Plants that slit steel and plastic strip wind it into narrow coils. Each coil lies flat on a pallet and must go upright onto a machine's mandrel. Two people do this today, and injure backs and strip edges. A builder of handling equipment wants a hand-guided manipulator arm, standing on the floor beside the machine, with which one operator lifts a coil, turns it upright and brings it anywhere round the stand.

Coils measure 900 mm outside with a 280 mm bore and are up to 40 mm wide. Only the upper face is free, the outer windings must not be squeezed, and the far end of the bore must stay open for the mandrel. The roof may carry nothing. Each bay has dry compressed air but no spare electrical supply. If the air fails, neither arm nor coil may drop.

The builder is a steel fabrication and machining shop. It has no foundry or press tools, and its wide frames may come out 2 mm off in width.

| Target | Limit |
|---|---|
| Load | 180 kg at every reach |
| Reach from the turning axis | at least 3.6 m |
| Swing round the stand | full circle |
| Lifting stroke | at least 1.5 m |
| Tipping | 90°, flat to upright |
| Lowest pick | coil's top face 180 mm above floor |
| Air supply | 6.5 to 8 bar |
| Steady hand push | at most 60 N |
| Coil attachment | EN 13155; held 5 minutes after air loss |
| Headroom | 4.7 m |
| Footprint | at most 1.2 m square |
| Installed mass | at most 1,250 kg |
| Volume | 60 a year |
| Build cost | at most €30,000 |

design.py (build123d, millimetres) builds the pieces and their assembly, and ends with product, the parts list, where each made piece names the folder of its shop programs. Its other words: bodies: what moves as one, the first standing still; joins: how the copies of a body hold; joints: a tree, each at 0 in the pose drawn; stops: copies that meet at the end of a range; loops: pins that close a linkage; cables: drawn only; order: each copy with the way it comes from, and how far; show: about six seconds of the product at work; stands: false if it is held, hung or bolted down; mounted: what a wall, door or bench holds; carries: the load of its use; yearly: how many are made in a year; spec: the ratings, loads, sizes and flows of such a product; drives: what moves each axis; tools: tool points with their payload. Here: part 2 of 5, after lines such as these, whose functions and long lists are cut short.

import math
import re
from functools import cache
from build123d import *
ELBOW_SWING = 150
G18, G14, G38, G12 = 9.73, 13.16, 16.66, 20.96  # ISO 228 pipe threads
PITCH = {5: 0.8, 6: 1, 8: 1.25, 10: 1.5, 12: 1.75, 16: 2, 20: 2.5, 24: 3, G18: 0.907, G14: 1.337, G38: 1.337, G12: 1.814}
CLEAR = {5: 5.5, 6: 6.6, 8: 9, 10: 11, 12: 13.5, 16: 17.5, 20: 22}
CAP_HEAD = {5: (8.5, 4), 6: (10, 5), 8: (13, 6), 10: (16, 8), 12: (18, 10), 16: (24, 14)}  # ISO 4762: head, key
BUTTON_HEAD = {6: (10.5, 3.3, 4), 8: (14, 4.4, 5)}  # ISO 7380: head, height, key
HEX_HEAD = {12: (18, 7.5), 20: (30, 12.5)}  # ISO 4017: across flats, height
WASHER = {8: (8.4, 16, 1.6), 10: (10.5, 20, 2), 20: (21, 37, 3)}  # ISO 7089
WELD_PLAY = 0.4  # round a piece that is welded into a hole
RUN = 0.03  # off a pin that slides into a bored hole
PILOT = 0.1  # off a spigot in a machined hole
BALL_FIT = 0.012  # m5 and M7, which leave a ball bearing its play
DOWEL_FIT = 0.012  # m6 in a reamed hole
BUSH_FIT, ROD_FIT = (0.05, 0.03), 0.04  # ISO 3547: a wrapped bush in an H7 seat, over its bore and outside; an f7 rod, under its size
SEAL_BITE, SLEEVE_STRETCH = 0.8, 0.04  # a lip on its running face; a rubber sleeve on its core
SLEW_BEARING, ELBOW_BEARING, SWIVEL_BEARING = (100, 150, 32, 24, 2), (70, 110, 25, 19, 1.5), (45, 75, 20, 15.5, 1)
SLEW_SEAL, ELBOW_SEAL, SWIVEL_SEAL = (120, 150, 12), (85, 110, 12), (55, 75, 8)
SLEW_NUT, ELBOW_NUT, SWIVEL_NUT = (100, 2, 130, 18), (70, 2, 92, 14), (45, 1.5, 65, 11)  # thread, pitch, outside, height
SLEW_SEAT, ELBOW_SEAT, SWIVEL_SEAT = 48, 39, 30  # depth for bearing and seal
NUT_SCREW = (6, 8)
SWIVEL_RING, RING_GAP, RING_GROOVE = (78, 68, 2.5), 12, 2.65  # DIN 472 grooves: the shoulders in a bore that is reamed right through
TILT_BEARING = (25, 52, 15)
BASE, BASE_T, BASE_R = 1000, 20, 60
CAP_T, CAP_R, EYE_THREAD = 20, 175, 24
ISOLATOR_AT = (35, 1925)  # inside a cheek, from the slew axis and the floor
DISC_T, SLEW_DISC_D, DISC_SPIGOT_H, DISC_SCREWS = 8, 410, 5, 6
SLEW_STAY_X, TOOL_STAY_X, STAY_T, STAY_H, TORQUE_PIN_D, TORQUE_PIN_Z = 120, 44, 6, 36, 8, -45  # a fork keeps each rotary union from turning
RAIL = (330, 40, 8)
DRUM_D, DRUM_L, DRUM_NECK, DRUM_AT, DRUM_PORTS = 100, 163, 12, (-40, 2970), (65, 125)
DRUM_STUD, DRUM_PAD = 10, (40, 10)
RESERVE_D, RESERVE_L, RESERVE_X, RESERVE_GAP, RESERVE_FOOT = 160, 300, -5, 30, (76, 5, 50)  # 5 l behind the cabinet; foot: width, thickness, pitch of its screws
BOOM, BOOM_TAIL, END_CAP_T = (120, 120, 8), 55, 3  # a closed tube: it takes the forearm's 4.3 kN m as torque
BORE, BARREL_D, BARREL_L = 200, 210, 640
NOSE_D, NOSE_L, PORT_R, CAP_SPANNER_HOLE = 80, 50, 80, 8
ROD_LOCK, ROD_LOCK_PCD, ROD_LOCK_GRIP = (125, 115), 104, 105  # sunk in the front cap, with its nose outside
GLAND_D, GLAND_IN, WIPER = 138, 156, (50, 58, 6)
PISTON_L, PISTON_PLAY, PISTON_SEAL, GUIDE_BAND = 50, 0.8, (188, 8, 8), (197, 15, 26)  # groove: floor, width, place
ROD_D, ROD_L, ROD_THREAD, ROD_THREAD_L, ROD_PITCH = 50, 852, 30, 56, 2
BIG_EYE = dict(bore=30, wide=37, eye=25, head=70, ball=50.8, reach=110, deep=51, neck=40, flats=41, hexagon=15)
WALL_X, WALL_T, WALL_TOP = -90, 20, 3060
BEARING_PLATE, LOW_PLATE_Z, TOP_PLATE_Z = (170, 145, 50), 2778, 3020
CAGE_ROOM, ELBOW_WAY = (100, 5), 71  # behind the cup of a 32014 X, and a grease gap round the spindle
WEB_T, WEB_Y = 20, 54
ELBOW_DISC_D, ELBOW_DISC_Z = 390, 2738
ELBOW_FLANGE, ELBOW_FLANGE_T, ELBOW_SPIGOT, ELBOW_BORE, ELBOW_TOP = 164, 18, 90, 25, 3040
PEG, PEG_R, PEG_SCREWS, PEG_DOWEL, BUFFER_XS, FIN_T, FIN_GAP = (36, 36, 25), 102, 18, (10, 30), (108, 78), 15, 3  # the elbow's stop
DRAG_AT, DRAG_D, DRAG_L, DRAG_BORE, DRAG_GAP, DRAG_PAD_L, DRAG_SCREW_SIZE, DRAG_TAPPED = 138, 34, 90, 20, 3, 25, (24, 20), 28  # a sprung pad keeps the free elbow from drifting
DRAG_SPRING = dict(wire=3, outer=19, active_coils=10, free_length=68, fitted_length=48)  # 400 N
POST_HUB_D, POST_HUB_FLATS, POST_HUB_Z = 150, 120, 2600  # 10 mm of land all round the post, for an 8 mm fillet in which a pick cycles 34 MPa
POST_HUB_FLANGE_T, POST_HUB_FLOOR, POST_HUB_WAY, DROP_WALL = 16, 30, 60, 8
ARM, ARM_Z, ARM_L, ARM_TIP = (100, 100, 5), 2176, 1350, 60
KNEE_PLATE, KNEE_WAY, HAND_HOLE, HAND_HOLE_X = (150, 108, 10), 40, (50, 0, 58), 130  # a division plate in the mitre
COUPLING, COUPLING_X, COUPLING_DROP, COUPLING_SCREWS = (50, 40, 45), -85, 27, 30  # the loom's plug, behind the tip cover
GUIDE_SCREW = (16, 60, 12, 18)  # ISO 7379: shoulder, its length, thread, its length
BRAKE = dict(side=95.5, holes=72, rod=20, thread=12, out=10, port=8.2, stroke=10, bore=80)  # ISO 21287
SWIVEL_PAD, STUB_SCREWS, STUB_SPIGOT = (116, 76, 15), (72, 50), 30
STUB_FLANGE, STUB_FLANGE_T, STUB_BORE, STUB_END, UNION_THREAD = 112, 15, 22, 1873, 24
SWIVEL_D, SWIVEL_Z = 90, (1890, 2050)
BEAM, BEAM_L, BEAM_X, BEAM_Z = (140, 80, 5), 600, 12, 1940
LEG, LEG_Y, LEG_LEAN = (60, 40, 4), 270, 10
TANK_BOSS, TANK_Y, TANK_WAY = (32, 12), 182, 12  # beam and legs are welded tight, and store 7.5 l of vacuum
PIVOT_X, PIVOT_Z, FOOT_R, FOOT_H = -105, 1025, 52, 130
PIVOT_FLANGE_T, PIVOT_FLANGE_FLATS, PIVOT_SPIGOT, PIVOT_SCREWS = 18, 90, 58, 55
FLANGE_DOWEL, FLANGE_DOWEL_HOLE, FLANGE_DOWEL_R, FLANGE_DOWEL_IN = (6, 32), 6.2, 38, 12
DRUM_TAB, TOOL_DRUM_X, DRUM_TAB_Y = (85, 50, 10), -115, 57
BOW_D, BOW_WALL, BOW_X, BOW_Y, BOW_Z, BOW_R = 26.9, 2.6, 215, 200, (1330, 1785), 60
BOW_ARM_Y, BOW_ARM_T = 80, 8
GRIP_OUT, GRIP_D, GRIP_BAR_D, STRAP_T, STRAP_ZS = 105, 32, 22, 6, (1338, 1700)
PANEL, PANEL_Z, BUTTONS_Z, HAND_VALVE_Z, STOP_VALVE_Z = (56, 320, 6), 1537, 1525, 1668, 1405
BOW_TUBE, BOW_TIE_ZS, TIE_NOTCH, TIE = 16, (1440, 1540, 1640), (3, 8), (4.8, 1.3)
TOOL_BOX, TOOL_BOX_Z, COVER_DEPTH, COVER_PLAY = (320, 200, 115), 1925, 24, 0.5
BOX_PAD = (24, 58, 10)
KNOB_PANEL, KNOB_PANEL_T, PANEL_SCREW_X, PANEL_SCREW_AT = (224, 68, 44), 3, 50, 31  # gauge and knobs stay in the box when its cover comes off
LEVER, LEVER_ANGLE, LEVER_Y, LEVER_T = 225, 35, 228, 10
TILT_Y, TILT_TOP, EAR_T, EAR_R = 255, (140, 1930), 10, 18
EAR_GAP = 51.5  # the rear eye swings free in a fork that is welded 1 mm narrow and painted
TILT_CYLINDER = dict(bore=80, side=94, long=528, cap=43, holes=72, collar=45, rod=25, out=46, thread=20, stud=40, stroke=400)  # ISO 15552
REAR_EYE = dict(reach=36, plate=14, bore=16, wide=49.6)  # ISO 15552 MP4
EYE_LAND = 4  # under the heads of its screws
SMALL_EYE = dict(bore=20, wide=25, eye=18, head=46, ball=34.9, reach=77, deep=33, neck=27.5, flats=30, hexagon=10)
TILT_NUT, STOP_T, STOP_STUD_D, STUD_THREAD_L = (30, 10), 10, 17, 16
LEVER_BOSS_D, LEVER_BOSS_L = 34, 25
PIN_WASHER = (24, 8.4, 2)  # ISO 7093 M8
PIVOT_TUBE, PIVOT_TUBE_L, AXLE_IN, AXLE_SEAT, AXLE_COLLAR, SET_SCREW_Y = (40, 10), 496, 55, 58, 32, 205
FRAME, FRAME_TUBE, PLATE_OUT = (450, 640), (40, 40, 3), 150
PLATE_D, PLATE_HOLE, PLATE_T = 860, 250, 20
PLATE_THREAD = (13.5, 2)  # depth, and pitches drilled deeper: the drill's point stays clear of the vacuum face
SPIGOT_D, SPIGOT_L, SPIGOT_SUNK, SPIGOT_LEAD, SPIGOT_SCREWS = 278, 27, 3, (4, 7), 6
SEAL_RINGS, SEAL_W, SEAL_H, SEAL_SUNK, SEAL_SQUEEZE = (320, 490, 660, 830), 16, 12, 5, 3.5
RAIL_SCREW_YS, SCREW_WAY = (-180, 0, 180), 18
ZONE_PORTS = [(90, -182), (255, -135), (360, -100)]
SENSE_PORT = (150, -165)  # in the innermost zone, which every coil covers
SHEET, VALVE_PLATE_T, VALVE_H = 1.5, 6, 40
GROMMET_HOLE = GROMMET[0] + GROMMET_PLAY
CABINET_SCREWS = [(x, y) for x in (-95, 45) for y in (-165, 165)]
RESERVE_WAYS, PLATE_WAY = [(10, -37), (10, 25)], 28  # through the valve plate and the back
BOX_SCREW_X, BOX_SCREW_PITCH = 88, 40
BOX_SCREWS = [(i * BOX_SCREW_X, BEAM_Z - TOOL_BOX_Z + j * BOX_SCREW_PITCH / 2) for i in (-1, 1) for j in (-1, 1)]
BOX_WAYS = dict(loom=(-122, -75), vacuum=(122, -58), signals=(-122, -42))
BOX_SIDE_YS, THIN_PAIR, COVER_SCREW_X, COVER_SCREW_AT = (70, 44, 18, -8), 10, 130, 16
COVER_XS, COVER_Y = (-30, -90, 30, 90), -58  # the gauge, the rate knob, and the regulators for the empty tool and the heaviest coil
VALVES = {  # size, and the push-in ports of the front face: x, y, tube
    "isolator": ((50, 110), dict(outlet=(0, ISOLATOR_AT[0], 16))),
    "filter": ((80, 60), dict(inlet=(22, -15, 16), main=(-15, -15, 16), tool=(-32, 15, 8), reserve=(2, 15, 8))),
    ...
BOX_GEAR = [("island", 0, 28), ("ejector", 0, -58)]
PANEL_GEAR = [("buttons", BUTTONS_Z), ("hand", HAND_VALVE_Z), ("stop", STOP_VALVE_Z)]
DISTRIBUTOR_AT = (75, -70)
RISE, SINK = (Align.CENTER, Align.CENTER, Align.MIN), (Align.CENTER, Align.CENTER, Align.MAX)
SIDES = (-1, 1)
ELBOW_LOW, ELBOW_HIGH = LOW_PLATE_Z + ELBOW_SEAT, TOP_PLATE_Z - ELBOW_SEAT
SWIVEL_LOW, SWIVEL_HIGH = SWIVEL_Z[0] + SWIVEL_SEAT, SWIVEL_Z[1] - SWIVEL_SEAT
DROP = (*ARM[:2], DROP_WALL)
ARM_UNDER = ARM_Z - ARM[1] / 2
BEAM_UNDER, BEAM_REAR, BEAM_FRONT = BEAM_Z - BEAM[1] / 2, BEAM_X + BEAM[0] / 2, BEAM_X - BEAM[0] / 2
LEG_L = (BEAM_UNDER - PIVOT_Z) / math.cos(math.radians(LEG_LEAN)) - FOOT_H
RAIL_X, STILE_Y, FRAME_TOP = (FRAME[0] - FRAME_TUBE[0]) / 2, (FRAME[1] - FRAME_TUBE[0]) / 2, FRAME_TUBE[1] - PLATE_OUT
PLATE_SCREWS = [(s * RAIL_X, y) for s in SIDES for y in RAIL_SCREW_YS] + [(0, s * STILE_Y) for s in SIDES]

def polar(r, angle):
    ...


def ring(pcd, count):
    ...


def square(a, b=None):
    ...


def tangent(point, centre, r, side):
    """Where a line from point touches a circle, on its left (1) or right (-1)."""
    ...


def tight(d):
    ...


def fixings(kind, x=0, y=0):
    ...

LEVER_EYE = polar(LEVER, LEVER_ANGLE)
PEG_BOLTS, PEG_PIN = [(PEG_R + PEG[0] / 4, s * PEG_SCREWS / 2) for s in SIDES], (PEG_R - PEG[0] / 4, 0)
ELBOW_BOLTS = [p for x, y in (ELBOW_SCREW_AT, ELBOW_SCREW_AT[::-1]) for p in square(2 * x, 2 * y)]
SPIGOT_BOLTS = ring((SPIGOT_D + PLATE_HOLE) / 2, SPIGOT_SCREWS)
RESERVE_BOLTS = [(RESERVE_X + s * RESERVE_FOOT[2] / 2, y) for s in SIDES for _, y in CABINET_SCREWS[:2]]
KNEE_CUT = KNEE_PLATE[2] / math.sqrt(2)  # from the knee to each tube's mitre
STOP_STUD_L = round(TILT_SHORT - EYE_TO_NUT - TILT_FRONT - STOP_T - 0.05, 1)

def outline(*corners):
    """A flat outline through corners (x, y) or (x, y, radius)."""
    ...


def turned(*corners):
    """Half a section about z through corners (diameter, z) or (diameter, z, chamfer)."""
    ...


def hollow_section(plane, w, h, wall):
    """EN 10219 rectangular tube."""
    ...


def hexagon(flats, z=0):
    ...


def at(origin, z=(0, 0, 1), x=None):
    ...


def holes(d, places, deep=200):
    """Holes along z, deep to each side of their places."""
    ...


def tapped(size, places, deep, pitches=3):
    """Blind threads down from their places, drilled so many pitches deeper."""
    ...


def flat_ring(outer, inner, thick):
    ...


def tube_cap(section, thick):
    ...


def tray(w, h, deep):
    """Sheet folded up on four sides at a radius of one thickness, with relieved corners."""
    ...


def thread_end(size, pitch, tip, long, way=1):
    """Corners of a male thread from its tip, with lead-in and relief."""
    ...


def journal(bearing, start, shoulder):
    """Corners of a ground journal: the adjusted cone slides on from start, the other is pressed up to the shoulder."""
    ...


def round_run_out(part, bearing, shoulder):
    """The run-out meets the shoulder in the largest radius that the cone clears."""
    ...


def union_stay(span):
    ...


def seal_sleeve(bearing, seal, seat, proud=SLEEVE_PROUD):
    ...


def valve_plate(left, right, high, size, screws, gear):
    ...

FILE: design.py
@cache
def make_drag_pad():
    with BuildPart() as part:
        revolve(turned((0, 0), (DRAG_BORE - 0.2, 0, 0.5), (DRAG_BORE - 0.2, DRAG_PAD_L, 0.5), (0, DRAG_PAD_L)), Axis.Z)
    return part.part


@cache
def make_drag_spring():
    return flat_ring(DRAG_SPRING["outer"], DRAG_SPRING["outer"] - 2 * DRAG_SPRING["wire"], DRAG_SPRING["fitted_length"])


@cache
def make_bearing_plate():
    long, wide, thick = BEARING_PLATE
    with BuildPart() as part:
        extrude(outline((WALL_X, -wide / 2), (WALL_X + long, -wide / 2, 10), (WALL_X + long, wide / 2, 10), (WALL_X, wide / 2)), thick)
        holes(ELBOW_WAY, [(0, 0)])
        holes(CAGE_ROOM[0], [(0, 0, thick)], ELBOW_SEAT + CAGE_ROOM[1])
        holes(tight(ELBOW_BEARING[1]), [(0, 0, thick)], ELBOW_SEAT)
    return part.part


@cache
def make_elbow_web():
    with BuildPart() as part:
        with BuildSketch():
            Rectangle(BEARING_PLATE[0] - 8, TOP_PLATE_Z - LOW_PLATE_Z - 2 * BEARING_PLATE[2], align=(Align.MIN, Align.MIN))
        extrude(amount=WEB_T)
    return part.part


ELBOW_FLANGE_Z = ELBOW_DISC_Z + DISC_T
ELBOW_JOURNAL = (ELBOW_TOP - ELBOW_FLANGE_Z - 28, ELBOW_LOW - ELBOW_BEARING[2] - ELBOW_FLANGE_Z)


@cache
def make_elbow_spindle():
    (start, shoulder), top, spigot = ELBOW_JOURNAL, ELBOW_TOP - ELBOW_FLANGE_Z, ELBOW_SPIGOT - PILOT
    with BuildPart() as part:
        revolve(turned((ELBOW_BORE, -22, 1), (spigot, -22, 1), (spigot, 0), (ELBOW_FLANGE, 0, 1), (ELBOW_FLANGE, ELBOW_FLANGE_T, 1), (ELBOW_SEAL[0], ELBOW_FLANGE_T), (ELBOW_SEAL[0], shoulder, 2),
                       *journal(ELBOW_BEARING, *ELBOW_JOURNAL)[::-1], *thread_end(*ELBOW_NUT[:2], top, top - start, -1)[::-1], (ELBOW_BORE, top, 1)), Axis.Z)
        round_run_out(part, ELBOW_BEARING, shoulder)
        holes(12, ELBOW_BOLTS, 20)
    return part.part


@cache
def make_elbow_sleeve():
    return seal_sleeve(ELBOW_BEARING, ELBOW_SEAL, ELBOW_SEAT)


@cache
def make_elbow_disc():
    with BuildPart() as part:
        add(flat_ring(ELBOW_DISC_D, ELBOW_SPIGOT + WELD_PLAY, DISC_T))
        holes(CLEAR[12], ELBOW_BOLTS)
        holes(CLEAR[10], PEG_BOLTS)
        holes(PEG_DOWEL[0], [PEG_PIN])
    return part.part


@cache
def make_stop_peg():
    with BuildPart() as part:
        with Locations((PEG_R, 0)):
            Box(*PEG, align=RISE)
        holes(10, [*PEG_BOLTS, PEG_PIN])  # two threads and the dowel
    return part.part


@cache
def make_stop_buffer():
    """A wedge of 90 Shore A that meets the fin flat. It takes the loaded forearm's 40 J in about a third of its thickness."""
    inner, outer, side, spare = PEG_R - PEG[0] / 2, PEG_R + PEG[0] / 2, PEG[1] / 2, math.radians(180 - ELBOW_SWING)
    face = [(x, x * math.tan(spare) - FIN_T / 2 / math.cos(spare)) for x in BUFFER_XS]
    with BuildPart() as part:
        extrude(outline((inner, side), (outer, side), *face), PEG[2])
    return part.part


@cache
def make_post_hub():
    """Its flats lie over the faces of the post, and leave the screws and their key a straight way."""
    top, spigot = ELBOW_DISC_Z - POST_HUB_Z, DROP[0] - 2 * DROP[2] - WELD_PLAY
    under = top - POST_HUB_FLANGE_T
    with BuildPart() as part:
        revolve(turned((POST_HUB_WAY, -12, 1), (spigot, -12, 1), (spigot, 0), (POST_HUB_D, 0, 0.5), (POST_HUB_D, under), (ELBOW_FLANGE, under, 1), (ELBOW_FLANGE, top, 1),
                       (ELBOW_SPIGOT, top, 1), (ELBOW_SPIGOT, POST_HUB_FLOOR), (POST_HUB_WAY, POST_HUB_FLOOR, 1)), Axis.Z)
        with PolarLocations(POST_HUB_FLATS / 2, 4):
            Box(POST_HUB_D, POST_HUB_D, under, align=(Align.MIN, Align.CENTER, Align.MIN), mode=Mode.SUBTRACT)
        holes(CLEAR[12], ELBOW_BOLTS)
    return part.part


@cache
def make_drop_post():
    with BuildPart() as part:
        extrude(hollow_section(Plane.XY.offset(-ARM[0]), *DROP), POST_HUB_Z - ARM_Z + ARM[0])
        split(bisect_by=Plane((0, 0, KNEE_CUT), z_dir=(-1, 0, 1)))
    return part.part


@cache
def make_knee_plate():
    with BuildPart() as part:
        with BuildSketch():
            RectangleRounded(*KNEE_PLATE[:2], 14)
        extrude(amount=KNEE_PLATE[2])
        holes(KNEE_WAY, [(0, 0)])
    return part.part


@cache
def make_forearm():
    with BuildPart() as part:
        extrude(hollow_section(Plane.YZ.offset(-ARM[0]), *ARM), ARM_L + ARM_TIP + ARM[0])
        split(bisect_by=Plane((KNEE_CUT, 0, 0), z_dir=(1, 0, -1)))
        holes(HAND_HOLE[0], [at((HAND_HOLE_X, ARM[0] / 2, 0), (0, 1, 0))], 10)
        holes(CLEAR[6], [(ARM_L + COUPLING_X + s * COUPLING_SCREWS / 2, 0, ARM[1] / 2) for s in SIDES], 10)
        holes(STUB_SPIGOT, [(ARM_L, 0, -ARM[1] / 2)], 10)
        holes(CLEAR[12], [(ARM_L + x, y, -ARM[1] / 2) for x, y in square(*STUB_SCREWS)], 10)
    return part.part


TIP_SCREW_Y = 20


@cache
def make_swivel_pad():
    with BuildPart() as part:
        with Locations((ARM_TIP, 0, 0)):
            Box(*SWIVEL_PAD, align=(Align.MAX, Align.CENTER, Align.MIN))
        holes(STUB_SPIGOT + 14, [(0, 0)])
        holes(12, square(*STUB_SCREWS))
        tapped(6, [at((ARM_TIP, s * TIP_SCREW_Y, SWIVEL_PAD[2] / 2), (1, 0, 0)) for s in SIDES], 12)
    return part.part


TIP_SCREW_Z = ARM[2] + SWIVEL_PAD[2] / 2 - ARM[1] / 2


@cache
def make_tip_cover():
    with BuildPart() as part:
        with BuildSketch():
            RectangleRounded(ARM[0], ARM[1], 2 * ARM[2])
        extrude(amount=END_CAP_T)
        holes(CLEAR[6], [(s * TIP_SCREW_Y, TIP_SCREW_Z) for s in SIDES])
    return part.part


# ================================================================ swivel and tool frame


SWIVEL_JOURNAL = (STUB_END - ARM_UNDER + 22, SWIVEL_HIGH + SWIVEL_BEARING[2] - ARM_UNDER)


@cache
def make_swivel_stub():
    (start, shoulder), end = SWIVEL_JOURNAL, STUB_END - ARM_UNDER
    with BuildPart() as part:
        revolve(turned((STUB_BORE, end), *thread_end(*SWIVEL_NUT[:2], end, start - end), *journal(SWIVEL_BEARING, *SWIVEL_JOURNAL), (SWIVEL_SEAL[0], shoulder, 1.5), (SWIVEL_SEAL[0], -STUB_FLANGE_T),
                       (STUB_FLANGE, -STUB_FLANGE_T, 1), (STUB_FLANGE, 0, 1), (STUB_SPIGOT - 0.2, 0), (STUB_SPIGOT - 0.2, 5, 0.5), (STUB_BORE, 5, 1)), Axis.Z)
        round_run_out(part, SWIVEL_BEARING, shoulder)
        holes(UNION_THREAD, [(0, 0, end)], 16)
        holes(CLEAR[12], square(*STUB_SCREWS), 20)
    return part.part


@cache
def make_swivel_housing():
    seat, long, back = tight(SWIVEL_BEARING[1]), SWIVEL_Z[1] - SWIVEL_Z[0], SWIVEL_SEAT + SWIVEL_RING[2]
    groove = [(seat, back), (SWIVEL_RING[0], back), (SWIVEL_RING[0], back - RING_GROOVE), (seat, back - RING_GROOVE)]
    with BuildPart() as part:
        revolve(turned((seat, 0, 1), (SWIVEL_D, 0, 1), (SWIVEL_D, long, 3), (seat, long, 1), *[(d, long - z) for d, z in groove[::-1]], *groove), Axis.Z)
    return part.part


@cache
def make_swivel_sleeve():
    return seal_sleeve(SWIVEL_BEARING, SWIVEL_SEAL, SWIVEL_SEAT)


@cache
def make_cross_beam():
    with BuildPart() as part:
        extrude(hollow_section(Plane.XZ, *BEAM), BEAM_L / 2, both=True)
        holes(SWIVEL_D + WELD_PLAY, [(-BEAM_X, 0)])
        holes(TANK_WAY, [(-BEAM_X, s * TANK_Y, -BEAM[1] / 2) for s in SIDES], 10)
        holes(TANK_WAY, [(PIVOT_X + (BEAM_UNDER - PIVOT_Z) * math.tan(math.radians(LEG_LEAN)) - BEAM_X, s * LEG_Y, -BEAM[1] / 2) for s in SIDES], 10)  # into the legs
    return part.part


@cache
def make_beam_cap():
    return tube_cap(BEAM, END_CAP_T)


@cache
def make_tank_boss():
    return flat_ring(TANK_BOSS[0], G38, TANK_BOSS[1])


@cache
def make_box_pad():
    with BuildPart() as part:
        with BuildSketch():
            RectangleRounded(*BOX_PAD[:2], 4)
        extrude(amount=BOX_PAD[2])
        holes(5, [(0, s * BOX_SCREW_PITCH / 2) for s in SIDES])
    return part.part


@cache
def make_leg():
    with BuildPart() as part:
        extrude(hollow_section(Plane.XY, *LEG), LEG_L + LEG[0])
        split(bisect_by=Plane((0, 0, LEG_L), z_dir=Vector(0, 0, -1).rotate(Axis.Y, -LEG_LEAN)))
    return part.part


PIVOT_BOLTS = [polar(PIVOT_SCREWS / math.sqrt(2), 45 + LEG_LEAN + 90 * k) for k in range(4)]  # square to the floor


@cache
def make_foot():
    tops = [(s * LEG[0] / 2, FOOT_H) for s in SIDES]
    with BuildPart() as part:
        with BuildSketch():
            add(outline(tops[0], tangent(tops[0], (0, 0), FOOT_R, -1), tangent(tops[1], (0, 0), FOOT_R, 1), tops[1]))
            Circle(FOOT_R)
        extrude(amount=LEG[1])
        holes(PIVOT_SPIGOT, [(0, 0)])
        holes(10, PIVOT_BOLTS)
        holes(FLANGE_DOWEL[0], [polar(-FLANGE_DOWEL_R, LEG_LEAN)])
    return part.part


@cache
def make_pivot_flange():
    seat, spigot = TILT_BEARING[1] - BALL_FIT, PIVOT_SPIGOT - PILOT
    with BuildPart() as part:
        revolve(turned((seat, -4, 0.5), (spigot, -4, 0.5), (spigot, 0), (2 * FOOT_R, 0, 0.5), (2 * FOOT_R, PIVOT_FLANGE_T, 1), (seat - 8, PIVOT_FLANGE_T, 0.5), (seat - 8, TILT_BEARING[2]), (seat, TILT_BEARING[2])), Axis.Z)
        Box(200, PIVOT_FLANGE_FLATS, 200, mode=Mode.INTERSECT)
        holes(CLEAR[10], square(PIVOT_SCREWS))
        holes(FLANGE_DOWEL_HOLE, [(-FLANGE_DOWEL_R, 0)])
    return part.part


@cache
def make_cylinder_ear():
    x = BEAM_REAR - TILT_TOP[0]
    low, high = (x, -EAR_T), (x, BEAM_Z + BEAM[1] / 2 - 2 * BEAM[2] - TILT_TOP[1])
    with BuildPart() as part:
        with BuildSketch():
            add(outline(low, tangent(low, (0, 0), EAR_R, -1), tangent(high, (0, 0), EAR_R, 1), high))
            Circle(EAR_R)
        extrude(amount=EAR_T)
        holes(REAR_EYE["bore"], [(0, 0)])
    return part.part


@cache
def make_drum_tab():
    root = BEAM_FRONT - TOOL_DRUM_X
    with BuildPart() as part:
        extrude(outline((root, -DRUM_TAB[1] / 2), (root, DRUM_TAB[1] / 2), (root - DRUM_TAB[0], DRUM_TAB[1] / 2, 20), (root - DRUM_TAB[0], -DRUM_TAB[1] / 2, 20)), DRUM_TAB[2])
        holes(DRUM_STUD, [(0, 0)])
    return part.part


@cache
def make_handle_bow():
    long = BOW_Z[1] - BOW_Z[0]
    with BuildPart() as part:
        with BuildLine() as path:
            FilletPolyline((-BOW_Y, -long), (-BOW_Y, 0), (BOW_Y, 0), (BOW_Y, -long), radius=BOW_R)
        with BuildSketch(Plane((-BOW_Y, -long, 0), z_dir=(0, 1, 0))):
            Circle(BOW_D / 2)
            Circle(BOW_D / 2 - BOW_WALL, mode=Mode.SUBTRACT)
        sweep(path=path.wire())
    return part.part


@cache
def make_bow_arm():
    top, front, rear = BEAM_UNDER - BOW_Z[1], 20 - BOW_X, BEAM_REAR - 2 * BEAM[2] - BOW_X
    with BuildPart() as part:
        with BuildSketch():
            add(outline((0, -22), (0, 22), (rear, 22, 10), (rear, top), (front, top), (front, -22, 50)))
            Circle(BOW_D / 2, mode=Mode.SUBTRACT)
        extrude(amount=BOW_ARM_T)
    return part.part


@cache
def make_tool_stay():
    return union_stay(2 * BOW_ARM_Y - BOW_ARM_T)


@cache
def make_grip_strap():
    r = BOW_D / 2 + 7
    with BuildPart() as part:
        with BuildSketch():
            with Locations((GRIP_OUT / 2, 0)):
                SlotCenterToCenter(GRIP_OUT, 2 * r)
        extrude(amount=STRAP_T)
        holes(BOW_D + WELD_PLAY, [(0, 0)])
        holes(CLEAR[8], [(GRIP_OUT, 0)])
    return part.part


GRIP_L = STRAP_ZS[1] - STRAP_ZS[0] - STRAP_T


@cache
def make_grip_bar():
    with BuildPart() as part:
        revolve(turned((0, 0), (GRIP_BAR_D, 0, 1), (GRIP_BAR_D, GRIP_L, 1), (0, GRIP_L)), Axis.Z)
        tapped(8, [at((0, 0, 0), (0, 0, -1)), at((0, 0, GRIP_L))], 18)
    return part.part


@cache
def make_grip():
    return flat_ring(GRIP_D, GRIP_BAR_D * (1 - SLEEVE_STRETCH), GRIP_L - 2)


@cache
def make_control_panel():
    with BuildPart() as part:
        with BuildSketch():
            RectangleRounded(*PANEL[:2], 5)
            with Locations(*[(s * PANEL[0] / 2, z - PANEL_Z) for s in SIDES for z in BOW_TIE_ZS]):
                Rectangle(2 * TIE_NOTCH[0], TIE_NOTCH[1], mode=Mode.SUBTRACT)
        extrude(amount=PANEL[2])
        holes(5, [p for kind, z in PANEL_GEAR for p in fixings(kind, 0, z - PANEL_Z)])
    return part.part


COVER_FRONT = TOOL_BOX[2] + 2 * SHEET
SIDE_WAY_Z = SHEET + VALVE_PLATE_T + VALVE_H / 2
COVER_SCREWS = [at((i * COVER_SCREW_X, j * (TOOL_BOX[1] / 2 + COVER_PLAY + SHEET), COVER_FRONT - COVER_SCREW_AT), (0, j, 0)) for i in SIDES for j in SIDES]
PANEL_SCREWS = [at((s * PANEL_SCREW_X, -TOOL_BOX[1] / 2, TOOL_BOX[2] - PANEL_SCREW_AT), (0, -1, 0)) for s in SIDES]


@cache
def make_tool_box():
    with BuildPart() as part:
        add(tray(*TOOL_BOX))
        holes(CLEAR[5], BOX_SCREWS, 5)
        holes(GROMMET_HOLE, BOX_WAYS.values(), 5)
        holes(GROMMET_HOLE, [at((0, y, SIDE_WAY_Z), (1, 0, 0)) for y in BOX_SIDE_YS])
        holes(3.2, COVER_SCREWS, 5)
        holes(CLEAR[6], PANEL_SCREWS, 5)
    return part.part


@cache
def make_box_cover():
    with BuildPart() as part:
        add(tray(*[size + 2 * (COVER_PLAY + SHEET) for size in TOOL_BOX[:2]], COVER_DEPTH))
        holes(45, [(-COVER_XS[0], COVER_Y)], 5)  # gauge and knobs pass through freely
        holes(32, [(-x, COVER_Y) for x in COVER_XS[1:]], 5)
        holes(4.8, [at((s * COVER_SCREW_X, 0, COVER_SCREW_AT), (0, 1, 0)) for s in SIDES])
    return part.part


@cache
def make_knob_panel():
    """An angle whose flange is screwed to the floor of the tool box; z = 0 is its front."""
    (wide, high, deep), t = KNOB_PANEL, KNOB_PANEL_T
    floor, corner = SHEET - TOOL_BOX[1] / 2, (Align.MIN, Align.MIN)
    with BuildPart() as part:
        with BuildSketch(Plane.YZ):
            with Locations((floor, 0)):
                RectangleRounded(2 * high, 2 * deep, 2 * t, align=corner)
                Rectangle(high, deep, align=corner, mode=Mode.INTERSECT)
            with Locations((floor + t, t)):
                RectangleRounded(2 * high, 2 * deep, t, align=corner, mode=Mode.SUBTRACT)
        extrude(amount=wide / 2, both=True)
        holes(13.5, [(-COVER_XS[0], COVER_Y)], 5)
        holes(22.5, [(-x, COVER_Y) for x in COVER_XS[1:]], 5)  # IEC 60947 22 mm panel holes
        holes(6, [at((s * PANEL_SCREW_X, floor, PANEL_SCREW_AT), (0, 1, 0)) for s in SIDES], 5)
    return part.part


@cache
def make_box_plate():
    return valve_plate(-102, 102, 184, 5, BOX_SCREWS, BOX_GEAR)


# ================================================================ carrier and suction plate


def frame_tube(long, screws):
    w = FRAME_TUBE[0]
    with BuildPart() as part:
        extrude(hollow_section(Plane.YZ, *FRAME_TUBE), long / 2, both=True)
        for s in SIDES:
            split(bisect_by=Plane((s * (long - w) / 2, 0, 0), z_dir=(-s, -1, 0)))
        holes(CLEAR[8], [(x, 0) for x in screws])
        holes(SCREW_WAY, [(x, 0, FRAME_TUBE[1] / 2) for x in screws], 10)  # the screws bear on the lower wall
    return part.part


@cache
def make_carrier_rail():
    return frame_tube(FRAME[1], RAIL_SCREW_YS)


@cache
def make_carrier_stile():
    return frame_tube(FRAME[0], [0])


@cache
def make_right_lever():
    def on_arm(along, across, r):
        return (*tuple(Vector(along, across).rotate(Axis.Z, LEVER_ANGLE))[:2], r)

    toe = RAIL_X + FRAME_TUBE[0] / 2 - 2 * FRAME_TUBE[2]
    with BuildPart() as part:
        extrude(outline((-toe, FRAME_TOP), (toe, FRAME_TOP), (toe, FRAME_TOP + 18), on_arm(45, -50, 25), on_arm(LEVER + 35, -40, 15), on_arm(LEVER + 35, 40, 15), on_arm(-20, 52, 60), (-toe, FRAME_TOP + 18)), LEVER_T)
        holes(PIVOT_TUBE[0] + WELD_PLAY, [(0, 0)])
        holes(LEVER_BOSS_D + WELD_PLAY, [LEVER_EYE])
    return part.part


@cache
def make_left_lever():
    with BuildPart() as part:
        add(make_right_lever())
        holes(5, [(DISTRIBUTOR_AT[0] - x, DISTRIBUTOR_AT[1] + y) for x, y in fixings("distributor")])
    return part.part


@cache
def make_lever_boss():
    bore = SMALL_EYE["bore"]
    with BuildPart() as part:
        revolve(turned((bore, 0, 0.5), (LEVER_BOSS_D, 0, 0.5), (LEVER_BOSS_D, LEVER_BOSS_L, 3), (bore, LEVER_BOSS_L, 0.5)), Axis.Z)
    return part.part


@cache
def make_pivot_tube():
    (d, wall), end = PIVOT_TUBE, PIVOT_TUBE_L / 2
    with BuildPart() as part:
        seat = [(TILT_BEARING[0], end), (TILT_BEARING[0], end - AXLE_SEAT), (d - 2 * wall, end - AXLE_SEAT - 1.5)]
        revolve(turned((d, -end), (d, end), *seat, *[(x, -z) for x, z in seat[::-1]]), Axis.Z)
        holes(8, [at((d / 2, 0, s * SET_SCREW_Y), (1, 0, 0)) for s in SIDES], d / 2 - 5)
    return part.part


AXLE_SHOULDER = LEG_Y + LEG[1] / 2 - PIVOT_TUBE_L / 2


@cache
def make_axle():
    d, tip = TILT_BEARING[0], AXLE_SHOULDER + PIVOT_FLANGE_T
    with BuildPart() as part:
        revolve(turned((0, -AXLE_IN), (d - RUN, -AXLE_IN, 1), (d - RUN, 0), (AXLE_COLLAR, 0, 0.5), (AXLE_COLLAR, AXLE_SHOULDER, 0.5), (d + BALL_FIT, AXLE_SHOULDER), (d + BALL_FIT, tip, 1), (0, tip)), Axis.Z)
    return part.part


def headed_pin(d, grip):
    with BuildPart() as part:
        revolve(turned((0, -5), (d + 8, -5, 1), (d + 8, 0), (d - RUN, 0), (d - RUN, grip, 1), (0, grip)), Axis.Z)
        tapped(8, [(0, 0, grip)], 17)
    return part.part


LEVER_GRIP, EAR_GRIP = LEVER_BOSS_L + SMALL_EYE["wide"], EAR_GAP + 2 * EAR_T


@cache
def make_lever_pin():
    return headed_pin(SMALL_EYE["bore"], LEVER_GRIP)


@cache
def make_ear_pin():
    return headed_pin(REAR_EYE["bore"], EAR_GRIP)


STOP_STUDS = [(s * TILT_CYLINDER["holes"] / 2,) * 2 for s in SIDES]


@cache
def make_stop_stud():
    with BuildPart() as part:
        extrude(hexagon(STOP_STUD_D), STOP_STUD_L)
        revolve(turned((0, -STUD_THREAD_L), *thread_end(10, PITCH[10], -STUD_THREAD_L, STUD_THREAD_L), (0, 0)), Axis.Z)
        tapped(8, [(0, 0, STOP_STUD_L)], 16)
    return part.part


@cache
def make_stop_plate():
    with BuildPart() as part:
        with BuildSketch():
            SlotCenterToCenter(math.dist(*STOP_STUDS), 46, rotation=45)
        extrude(amount=STOP_T)
        holes(TILT_CYLINDER["rod"] + 1, [(0, 0)])
        holes(CLEAR[8], STOP_STUDS)
    return part.part


@cache
def make_suction_plate():
    with BuildPart() as part:
        add(flat_ring(PLATE_D, PLATE_HOLE, PLATE_T))
        for d in SEAL_RINGS:
            with BuildSketch():
                Circle((d + SEAL_W) / 2)
                Circle((d - SEAL_W) / 2, mode=Mode.SUBTRACT)
            extrude(amount=SEAL_SUNK, mode=Mode.SUBTRACT)
        holes(SPIGOT_D + 2 * PILOT, [(0, 0)], SPIGOT_SUNK)
        holes(CLEAR[6], SPIGOT_BOLTS)
        holes(G14, ZONE_PORTS)
        holes(G18, [SENSE_PORT])
        tapped(8, [(x, y, PLATE_T) for x, y in PLATE_SCREWS], *PLATE_THREAD)
    return part.part


@cache
def make_bore_spigot():
    """Its seat lies on z = 0, and its nose points to -z."""
    narrower, long = SPIGOT_LEAD
    with BuildPart() as part:
        revolve(turned((PLATE_HOLE, 0, 0.5), (SPIGOT_D, 0, 0.5), (SPIGOT_D, long - SPIGOT_L), (SPIGOT_D - 2 * narrower, -SPIGOT_L), (PLATE_HOLE, -SPIGOT_L, 1)), Axis.Z)
        tapped(6, SPIGOT_BOLTS, 15)
    return part.part


@cache
def make_seal_ring(k):
    return flat_ring(SEAL_RINGS[k] + SEAL_W - 0.2, SEAL_RINGS[k] - SEAL_W + 0.2, SEAL_H)


# ================================================================ bought parts


def shank(size, long):
    revolve(turned((0, -long), (size, -long, 0.6), (size, 0), (0, 0)), Axis.Z)


@cache
def make_cap_screw(size, long):
    head, key = CAP_HEAD[size]
    with BuildPart() as part:
        shank(size, long)
        revolve(turned((0, 0), (head, 0), (head, size, size / 12), (0, size)), Axis.Z)
        extrude(hexagon(key, size), -0.55 * size, mode=Mode.SUBTRACT)
    return part.part


@cache
def make_button_screw(size, long):
    head, high, key = BUTTON_HEAD[size]
    with BuildPart() as part:
        shank(size, long)
        revolve(turned((0, 0), (head, 0), (head, 0.15 * high), (0.85 * head, 0.55 * high), (0.5 * head, high), (0, high)), Axis.Z)
        extrude(hexagon(key, high), -0.6 * high, mode=Mode.SUBTRACT)
    return part.part


@cache
def make_hex_bolt(size, long):
    flats, high = HEX_HEAD[size]
    with BuildPart() as part:
        shank(size, long)
        extrude(hexagon(flats), high)
    return part.part


@cache
def make_set_screw(size, long):
    with BuildPart() as part:
        shank(size, long)
        extrude(hexagon(size / 2), -max(3, size / 3), mode=Mode.SUBTRACT)
    return part.part


@cache
def make_guide_screw():
    d, long, size, threaded = GUIDE_SCREW
    with BuildPart() as part:
        revolve(turned((0, -threaded), (size, -threaded, 0.6), (size, -4), (9.6, -4), (9.6, 0), (d - RUN, 0), (d - RUN, long), (24, long), (24, long + 10, 1), (0, long + 10)), Axis.Z)
        extrude(hexagon(8, long + 10), -6.6, mode=Mode.SUBTRACT)
    return part.part


@cache
def make_dowel(d, long):
    with BuildPart() as part:
        revolve(turned((0, 0), (d + DOWEL_FIT, 0, d / 10), (d + DOWEL_FIT, long, d / 10), (0, long)), Axis.Z)
    return part.part


@cache
def make_tapping_screw():
    with BuildPart() as part:
        revolve(turned((0, -9.5), (0.8, -9.5), (4.2, -6.1), (4.2, 0), (8, 0), (8, 3.4, 1.4), (0, 3.4)), Axis.Z)
    return part.part


@cache
def make_washer(size):
    bore, outer, thick = WASHER[size]
    return flat_ring(outer, bore, thick)


@cache
def make_nut(size, flats, high):
    with BuildPart() as part:
        extrude(hexagon(flats), high)
        holes(size, [(0, 0)])
    return part.part


@cache
def make_anchor():
    """What stands above the floor; the length that is bonded into the concrete is left off."""
    with BuildPart() as part:
        shank(24, BASE_T)
        Cylinder(28, 4, align=RISE)
        extrude(hexagon(36, 4), 21)
        Cylinder(12, 36, align=RISE)
    return part.part


@cache
def make_eye_bolt():
    with BuildPart() as part:
        shank(EYE_THREAD, 36)
        Cone(25, 20, 18, align=RISE)
        with Locations(at((0, 0, 45), (0, 1, 0))):
            Torus(35, 9.9)
    return part.part


@cache
def make_pin_washer():
    return flat_ring(*PIN_WASHER)


@cache
def make_shim(bore, outer, thick):
    """A pack as one ring of its nominal thickness."""
    return flat_ring(outer, bore + 0.1, thick)


@cache
def make_swivel_ring():
    with BuildPart() as part:
        add(flat_ring(*SWIVEL_RING))
        Box(SWIVEL_RING[0], RING_GAP, SWIVEL_RING[0], align=(Align.MIN, Align.CENTER, Align.CENTER), mode=Mode.SUBTRACT)
    return part.part


def raceway(bearing, z):
    """Diameter of a taper bearing's outer raceway at z."""
    return bearing[1] - 0.38 * (bearing[1] - bearing[0]) + 2 * z * math.tan(math.radians(15))


@cache
def make_cup(bearing):
    _, outer, _, wide, _ = bearing
    with BuildPart() as part:
        revolve(turned((raceway(bearing, 0), 0), (outer, 0, 1), (outer, wide), (raceway(bearing, wide), wide)), Axis.Z)
    return part.part


@cache
def make_cone(bearing):
    """The inner ring with its rollers and cage as one."""
    bore, outer, total, wide, corner = bearing
    rib = bore + 0.5 * (outer - bore)
    with BuildPart() as part:
        revolve(turned((bore, 0.5), (bore + 0.22 * (outer - bore), 0.5), (bore + 0.22 * (outer - bore), 2), (raceway(bearing, 2) - 0.08, 2), (raceway(bearing, wide) - 0.08, wide), (rib, wide + 2), (rib, total), (bore, total, corner)), Axis.Z)
    return part.part


@cache
def make_lip_seal(seal):
    bore, outer, wide = seal
    with BuildPart() as part:
        revolve(turned((bore + 4, 0), (outer, 0, 0.5), (outer, wide, 0.5), (outer - 4, wide), (outer - 4, 2), (bore + 6, 2), (bore + 6, wide - 1), (bore + 4, wide - 1), (bore, 0.7 * wide)), Axis.Z)
    return part.part

def nut_screw(nut):
    """Where the locking screw's tip bears on the spindle, looking out."""
    return at((-nut[0] / 2, 0, nut[3] / 2), (-1, 0, 0))


@cache
def make_lock_nut(nut):
    thread, _, outer, high = nut
    with BuildPart() as part:
        revolve(turned((thread, 0), (outer, 0, 2), (outer, high, 1), (thread, high)), Axis.Z)
        with PolarLocations(outer / 2, 4, 45):
            Box(7, 8, 4 * high, mode=Mode.SUBTRACT)
        holes(NUT_SCREW[0], [nut_screw(nut)], 20)
    return part.part


@cache
def make_ring(bore, outer, wide):
    """A needle bearing, a bush, a bearing ring or a seal, to its sizes."""
    with BuildPart() as part:
        revolve(turned((bore, 0, 0.3), (outer, 0, 0.3), (outer, wide, 0.3), (bore, wide, 0.3)), Axis.Z)
    return part.part


def make_bush(bore, outer, wide):
    return make_ring(bore + BUSH_FIT[0], outer + BUSH_FIT[1], wide)


ROD_LOCK_PORT, WIPER_AT = (0, -ROD_LOCK_PCD / 2, 0), 2 - NOSE_L


@cache
def make_rod_lock():
    """Its face lies on z = 0 and its nose points to -z; collet, springs and release piston are left out."""
    d, deep, way = ROD_LOCK[0] - PILOT, ROD_LOCK[1], ROD_D + 0.6
    with BuildPart() as part:
        revolve(turned((way, -NOSE_L), (NOSE_D, -NOSE_L, 3), (NOSE_D, 0), (d, 0, 1), (d, deep, 1), (way, deep, 1),
                       (way, WIPER_AT + WIPER[2]), (WIPER[1], WIPER_AT + WIPER[2]), (WIPER[1], WIPER_AT), (way, WIPER_AT)), Axis.Z)
        holes(CLEAR[8], ring(ROD_LOCK_PCD, 4))
        holes(CAP_HEAD[8][0] + 2, ring(ROD_LOCK_PCD, 4), deep - ROD_LOCK_GRIP)
        holes(G18, [ROD_LOCK_PORT], 8)
    return part.part


@cache
def make_guide_band():
    with BuildPart() as part:
        add(flat_ring(BORE - 0.1, GUIDE_BAND[0], GUIDE_BAND[1] - 0.2))
        Box(BORE, 3, 4 * GUIDE_BAND[1], align=(Align.MIN, Align.CENTER, Align.CENTER), mode=Mode.SUBTRACT)
    return part.part


@cache
def make_o_ring(bore, cord):
    with BuildPart() as part:
        Torus((bore + cord) / 2, cord / 2)
    return part.part


@cache
def make_grommet(hole, bore, outer, wall):
    with BuildPart() as part:
        revolve(turned((bore, -2), (outer, -2, 0.9), (outer, 0, 0.9), (hole, 0), (hole, wall), (outer, wall, 0.9), (outer, wall + 2, 0.9), (bore, wall + 2)), Axis.Z)
    return part.part


def rod_end(bore, _, eye, head, ball, reach, deep, neck, flats, hexagon_l):
    with BuildPart() as part:
        with Locations(at((0, 0, 0), (0, 1, 0))):
            Cylinder(head / 2, eye)
        fillet(part.edges().filter_by(GeomType.CIRCLE), eye / 8)
        revolve(turned((0, -reach), (neck, -reach), (neck, -0.62 * head), (eye - 7, -0.4 * head), (0, -0.4 * head)), Axis.Z)
        extrude(hexagon(flats, -reach), hexagon_l)
        holes(bore, [(0, 0, -reach)], deep)
        Sphere(ball / 2 + 0.03, mode=Mode.SUBTRACT)
    return part.part


def rod_end_ball(bore, wide, ball, **_):
    with BuildPart() as part:
        Sphere(ball / 2)
        Box(ball, wide, ball, mode=Mode.INTERSECT)
        holes(bore, [at((0, 0, 0), (0, 1, 0))])
    return part.part


@cache
def make_lift_eye():
    return rod_end(*BIG_EYE.values())


@cache
def make_lift_ball():
    return rod_end_ball(**BIG_EYE)


@cache
def make_tilt_eye():
    return rod_end(*SMALL_EYE.values())


@cache
def make_tilt_ball():
    return rod_end_ball(**SMALL_EYE)


TILT_PORTS = [(TILT_CYLINDER["side"] / 2, 0, z) for z in (-TILT_CYLINDER["cap"] / 2, TILT_CYLINDER["cap"] / 2 - TILT_CYLINDER["long"])]


@cache
def make_tilt_barrel():
    """The front face lies on z = 0, the ports face +x."""
    bore, side, long, cap, pitch, collar, rod = list(TILT_CYLINDER.values())[:7]
    with BuildPart() as part:
        for z in (-cap, -long):
            with BuildSketch(Plane.XY.offset(z)):
                RectangleRounded(side, side, 9)
            extrude(amount=cap)
        with BuildSketch(Plane.XY.offset(cap - long)):
            RectangleRounded(side - 3, side - 3, 12)
            with PolarLocations(side / 2 - 1.5, 4):
                Rectangle(6, 5.2, mode=Mode.SUBTRACT)  # sensor slots
        extrude(amount=long - 2 * cap)
        Cylinder(collar / 2, 34, align=RISE)
        holes(bore, [(0, 0, -long / 2)], long / 2 - cap)
        holes(rod + 0.1, [(0, 0, 0)], cap + 1)
        holes(10, [(x, y, z) for x, y in square(pitch) for z in (0, -long)], 18)
        holes(G38, [at(p, (1, 0, 0)) for p in TILT_PORTS], 10)
    return part.part


@cache
def make_tilt_rod():
    """The rod's shoulder lies on z = 0."""
    c = TILT_CYLINDER
    tail = c["cap"] - c["long"] - c["out"]
    piston = tail + c["long"] - 2 * c["cap"] - c["stroke"]
    with BuildPart() as part:
        revolve(turned((0, tail), (c["bore"] - 0.2, tail), (c["bore"] - 0.2, piston), (c["rod"], piston), (c["rod"], 0), (c["thread"], 0), (c["thread"], c["stud"], 1), (0, c["stud"])), Axis.Z)
    return part.part


@cache
def make_rear_eye():
    reach, plate, bore, wide = REAR_EYE.values()
    with BuildPart() as part:
        with BuildSketch(Plane.XY.offset(reach - plate)):
            RectangleRounded(TILT_CYLINDER["side"], TILT_CYLINDER["side"], 9)
        extrude(amount=plate)
        with BuildSketch(Plane.XZ):
            Circle(bore)
            Rectangle(2 * bore, reach - plate, align=(Align.CENTER, Align.MIN))
        extrude(amount=wide / 2, both=True)
        holes(bore + 0.03, [at((0, 0, 0), (0, 1, 0))])
        holes(CLEAR[10], square(TILT_CYLINDER["holes"]))
        with Locations(*[(x, y, reach - plate) for x, y in square(TILT_CYLINDER["holes"])]):
            Cylinder(8.5, plate - EYE_LAND, align=RISE, mode=Mode.SUBTRACT)
    return part.part


BRAKE_PORT = (0, BRAKE["side"] / 2, BRAKE["port"])


@cache
def make_brake_barrel(long):
    """The front face lies on z = 0, the rod comes out toward -z, the port faces +y. Its springs, and the tandem's second piston, are left out."""
    with BuildPart() as part:
        with BuildSketch():
            RectangleRounded(BRAKE["side"], BRAKE["side"], 8)
        extrude(amount=long)
        holes(BRAKE["bore"], [(0, 0, long / 2)], long / 2 - 2 * BRAKE["port"])
        holes(BRAKE["rod"] + 0.1, [(0, 0, 0)], 20)
        holes(8.5, square(BRAKE["holes"]))
        holes(G18, [at(BRAKE_PORT, (0, 1, 0))], 7.5)
    return part.part


@cache
def make_brake_rod(long):
    d, front, rear = BRAKE["bore"] - 0.2, 2 * BRAKE["port"] + BRAKE["stroke"], long - 2 * BRAKE["port"]
    with BuildPart() as part:
        revolve(turned((0, -BRAKE["out"]), (BRAKE["rod"], -BRAKE["out"]), (BRAKE["rod"], front), (d, front), (d, rear), (0, rear)), Axis.Z)
        holes(BRAKE["thread"], [(0, 0, -BRAKE["out"])], 20)
    return part.part


def socket(place, tube):
    """A push-in port that looks along its place's z."""
    with Locations(place):
        Cylinder(tube / 2 + 2.5, 4, align=RISE)
        Cylinder(tube / 2 + 0.1, 24, mode=Mode.SUBTRACT)


def elbow_sizes(tube):
    """Height of a push-in elbow's tube over its seat, and its reach."""
    return tube + 8, tube + 14


@cache
def make_elbow(thread, tube):
    """A push-in elbow. The tube goes in from +x."""
    high, reach = elbow_sizes(tube)
    body = max(tube + 7, thread + 1)
    with BuildPart() as part:
        shank(thread, 7)
        extrude(hexagon(round(thread + 3)), 5)
        Cylinder(body / 2, high + body / 2, align=RISE)
        with Locations(at((0, 0, high), (1, 0, 0))):
            Cylinder(tube / 2 + 3, reach, align=RISE)
            Cylinder(tube / 2 + 0.1, reach, align=RISE, mode=Mode.SUBTRACT)
        holes(0.8 * tube, [(0, 0, 0)], high)
    return part.part


def pilot_port(tube, side):
    """On a blocking valve's head: the pilot comes in over the main tube (1) and goes on at the back (-1)."""
    return at((side * 14, 0, 1.5 * tube + 20), (side, 0, 0))


@cache
def make_blocking_valve(thread, tube, pilot, sides=SIDES):
    with BuildPart() as part:
        add(make_elbow(thread, tube))
        with Locations((0, 0, pilot_port(tube, 1).position.Z)):
            Box(28, tube + 8, 20)
            Cylinder(5, 18, align=RISE)  # setting screw
        for side in sides:
            socket(pilot_port(tube, side), pilot)
    return part.part


CYLINDER_TAP = at((0, -11, 12), (0, -1, 0))  # under the valve's seat, looking away from the rod


@cache
def make_lift_blocking_valve():
    with BuildPart() as part:
        add(make_blocking_valve(G12, 16, 6))
        socket(CYLINDER_TAP, 4)
    return part.part


@cache
def make_silencer():
    with BuildPart() as part:
        shank(G12, 7)
        extrude(hexagon(24), 5)
        Cone(11, 8, 36, align=RISE)
    return part.part


def union_rotor(thread, flats, stem):
    with BuildPart() as part:
        revolve(turned((14, 14), (thread, 14, 1), (thread, 0), (stem, 0), (stem, -25), (stem + 8, -25), (stem + 8, -35), (stem, -35), (stem, -60), (14, -60)), Axis.Z)
        extrude(hexagon(flats), -8)
        holes(14.2, [(0, 0, 0)])
    return part.part


def union_body(d, long, stem, stay):
    with BuildPart() as part:
        revolve(turned((stem + 0.1, -9), (d, -9, 2), (d, -long, 2), (0, -long), (0, -60.1), (stem + 0.1, -60.1), (stem + 0.1, -35.05), (stem + 8.1, -35.05), (stem + 8.1, -24.95), (stem + 0.1, -24.95)), Axis.Z)
        with Locations(at((d / 2 - 2, 0, TORQUE_PIN_Z), (1, 0, 0))):
            Cylinder(TORQUE_PIN_D / 2, stay + 2 * STAY_T + 2 - d / 2, align=RISE)
    return part.part


SLEW_UNION, TOOL_UNION = (48, 80, 20), (60, 88, 22)  # body, length, stem
TOOL_UNION_PORT = (0, -TOOL_UNION[0] / 2 + 1, TOOL_BOX_Z + BOX_WAYS["loom"][1] - STUB_END)


@cache
def make_slew_union_rotor():
    return union_rotor(G12, 27, SLEW_UNION[2])


@cache
def make_slew_union():
    with BuildPart() as part:
        add(union_body(*SLEW_UNION, SLEW_STAY_X))
        socket(at((0, 0, -SLEW_UNION[1]), (0, 0, -1)), 16)
    return part.part


@cache
def make_tool_union_rotor():
    return union_rotor(UNION_THREAD, 30, TOOL_UNION[2])


@cache
def make_tool_union():
    with BuildPart() as part:
        add(union_body(*TOOL_UNION, TOOL_STAY_X))
        with Locations(at(TOOL_UNION_PORT, (0, -1, 0))):
            Cylinder(9.5, 8)
        socket(at(TOOL_UNION_PORT, (0, -1, 0)), 14)
    return part.part


@cache
def make_drum():
    """Its stud seats on z = 0; the two ports look toward -y."""
    with BuildPart() as part:
        with Locations((0, 0, DRUM_NECK)):
            Cylinder(DRUM_D / 2, DRUM_L, align=RISE)
        fillet(part.edges().filter_by(GeomType.CIRCLE), 20)
        extrude(hexagon(30), DRUM_NECK)
        shank(DRUM_STUD, DRUM_PAD[1] - 1)
        for z in DRUM_PORTS:
            with Locations(at((0, -DRUM_D / 2, z), (0, -1, 0))):
                Cylinder(6.5, 4)
            socket(at((0, -DRUM_D / 2, z), (0, -1, 0)), 8)
    return part.part


RESERVE_PORTS = [at((x, y, 4 - RESERVE_GAP)) for x, y in RESERVE_WAYS]


@cache
def make_reserve_tank():
    """In the cabinet's coordinates: upright behind it, with a foot on each rail."""
    (wide, thick, _), rail_y = RESERVE_FOOT, CABINET_SCREWS[1][1]
    middle = -RESERVE_GAP - RESERVE_D / 2
    with BuildPart() as part:
        with Locations(at((RESERVE_X, 0, middle), (0, 1, 0))):
            Cylinder(RESERVE_D / 2, RESERVE_L)
        fillet(part.edges().filter_by(GeomType.CIRCLE), 40)
        with Locations(*[(RESERVE_X, s * RESERVE_L / 2, -RAIL[2]) for s in SIDES]):
            Box(wide, thick, -middle - RAIL[2], align=SINK)
        with Locations(*[(RESERVE_X, s * rail_y, -RAIL[2]) for s in SIDES]):
            Box(wide, 2 * rail_y - RESERVE_L, thick, align=SINK)
        holes(CLEAR[8], RESERVE_BOLTS, 20)
        for place in RESERVE_PORTS:
            with Locations(place):
                Cylinder(8, 16, align=SINK)
            socket(place, 8)
    return part.part


def valve_block(kind):
    (w, h), ports = VALVES[kind]
    with BuildPart() as part:
        with BuildSketch():
            RectangleRounded(w, h, 4)
        extrude(amount=VALVE_H)
        holes(CLEAR[5], fixings(kind))
        for x, y, tube in ports.values():
            socket(at((x, y, VALVE_H)), tube)
    return part.part


def flank(kind, way, along=0):
    """A place on a valve's side, looking out."""
    w, h = VALVES[kind][0]
    return at((way[0] * w / 2 + abs(way[1]) * along, way[1] * h / 2 + abs(way[0]) * along, VALVE_H / 2), (*way, 0))


@cache
def make_filter():
    with BuildPart() as part:
        add(valve_block("filter"))
        with Locations(flank("filter", (0, -1))):
            Cylinder(18, 70, align=RISE)  # bowl
    return part.part


@cache
def make_booster():
    with BuildPart() as part:
        add(valve_block("booster"))
        with Locations(flank("booster", (-1, 0))):
            Cone(19, 12, 22, align=RISE)  # pilot dome
    return part.part


@cache
def make_isolator():
    with BuildPart() as part:
        add(valve_block("isolator"))
        socket(flank("isolator", (-1, 0), ISOLATOR_AT[0]), 16)
        with Locations((0, -20, VALVE_H)):
            Cylinder(18, 8, align=RISE)
            Box(10, 40, 26, align=RISE)  # handle
        holes(7, [at((0, -30, VALVE_H + 17), (1, 0, 0))], 6)  # for a padlock
    return part.part


@cache
def make_guard():
    return valve_block("guard")


@cache
def make_bleed_valve():
    with BuildPart() as part:
        add(valve_block("bleed"))
        with Locations((0, 14, VALVE_H)):
            Cylinder(20, 22, align=RISE)  # gauge
        with Locations((0, -28, VALVE_H)):
            Cylinder(11, 6, align=RISE)
            Box(28, 8, 20, align=RISE)  # handle
        holes(6, [at((8, -28, VALVE_H + 13), (0, 1, 0))], 5)  # for a padlock
    return part.part


COUPLING_PORTS = [at((s * COUPLING[0] / 2, 0, -COUPLING_DROP), (s, 0, 0)) for s in SIDES]
COUPLING_BOLTS = [(s * COUPLING_SCREWS / 2, 0) for s in SIDES]


@cache
def make_loom_coupling():
    with BuildPart() as part:
        Box(*COUPLING, align=SINK)
        holes(6, COUPLING_BOLTS, 10)
        for place in COUPLING_PORTS:
            socket(place, 14)
    return part.part


GRIP_VALVE_L = 70
GRIP_PILOTS = [at((20, s * 8, 24), (1, 0, 0)) for s in SIDES]


@cache
def make_grip_valve():
    with BuildPart() as part:
        shank(G38, 9)
        extrude(hexagon(22), 8)
        with BuildSketch(Plane.XY.offset(8)):
            RectangleRounded(40, 40, 4)
        extrude(amount=GRIP_VALVE_L - 8)
        socket(at((0, 0, GRIP_VALVE_L)), 12)
        for place in GRIP_PILOTS:
            socket(place, 4)
    return part.part


ISLAND_SIDE = dict(rear=(BOX_SIDE_YS[0], 8), pilot=(BOX_SIDE_YS[1] + THIN_PAIR / 2, 4), stop=(BOX_SIDE_YS[1] - THIN_PAIR / 2, 4), front=(BOX_SIDE_YS[2], 8), controls=(BOX_SIDE_YS[3], 8))


@cache
def make_valve_island():
    with BuildPart() as part:
        add(valve_block("island"))
        for s in SIDES:
            for y, tube in ISLAND_SIDE.values():
                socket(flank("island", (s, 0), y - BOX_GEAR[0][2]), tube)
    return part.part


@cache
def make_ejector():
    with BuildPart() as part:
        add(valve_block("ejector"))
        socket(flank("ejector", (1, 0)), 8)
        with Locations(flank("ejector", (-1, 0))):
            Cylinder(14, 30, align=RISE)  # silencer
    return part.part


@cache
def make_distributor():
    with BuildPart() as part:
        add(valve_block("distributor"))
        holes(G38, [flank("distributor", (0, 1))], 9)
    return part.part


VACUUM_FILTER_L = 42


@cache
def make_vacuum_filter():
    with BuildPart() as part:
        shank(G38, 7)
        extrude(hexagon(22), VACUUM_FILTER_L)
        socket(at((0, 0, VACUUM_FILTER_L)), 12)
    return part.part


@cache
def make_button_box():
    with BuildPart() as part:
        add(valve_block("buttons"))
        socket(flank("buttons", (0, 1)), 8)
        with Locations(*[(0, y, VALVE_H) for y in (-30, 0, 30)]):
            Cylinder(13, 3, align=RISE)
            Cylinder(10, 7, align=RISE)
    return part.part


@cache
def make_hand_valve(lever):
    with BuildPart() as part:
        add(valve_block("hand"))
        for s in SIDES:
            socket(flank("hand", (0, s)), 8)
        with Locations((0, 0, VALVE_H)):
            Cylinder(7, 5, align=RISE)
            Cone(2.5, 4, lever, align=RISE)
    return part.part


@cache
def make_stop_valve():
    with BuildPart() as part:
        add(valve_block("stop"))
        socket(flank("stop", (0, -1)), 4)
        revolve(turned((0, VALVE_H), (18, VALVE_H), (18, VALVE_H + 10), (30, VALVE_H + 10), (30, VALVE_H + 20, 4), (0, VALVE_H + 20)), Axis.Z)  # mushroom head
    return part.part


BALL_VALVE_L = 33


@cache
def make_zone_valve():
    with BuildPart() as part:
        shank(G14, 9)
        extrude(hexagon(20), BALL_VALVE_L)
        with Locations(at((0, 0, 12), (0, 1, 0), (0, 0, 1))):
            Cylinder(5, 17, align=RISE)
            with Locations((0, 0, 17)):
                Box(22, 5.5, 10, align=RISE)  # T handle, open
        holes(8, [(0, 0)])
        holes(G14, [(0, 0, BALL_VALVE_L)], 9)
    return part.part
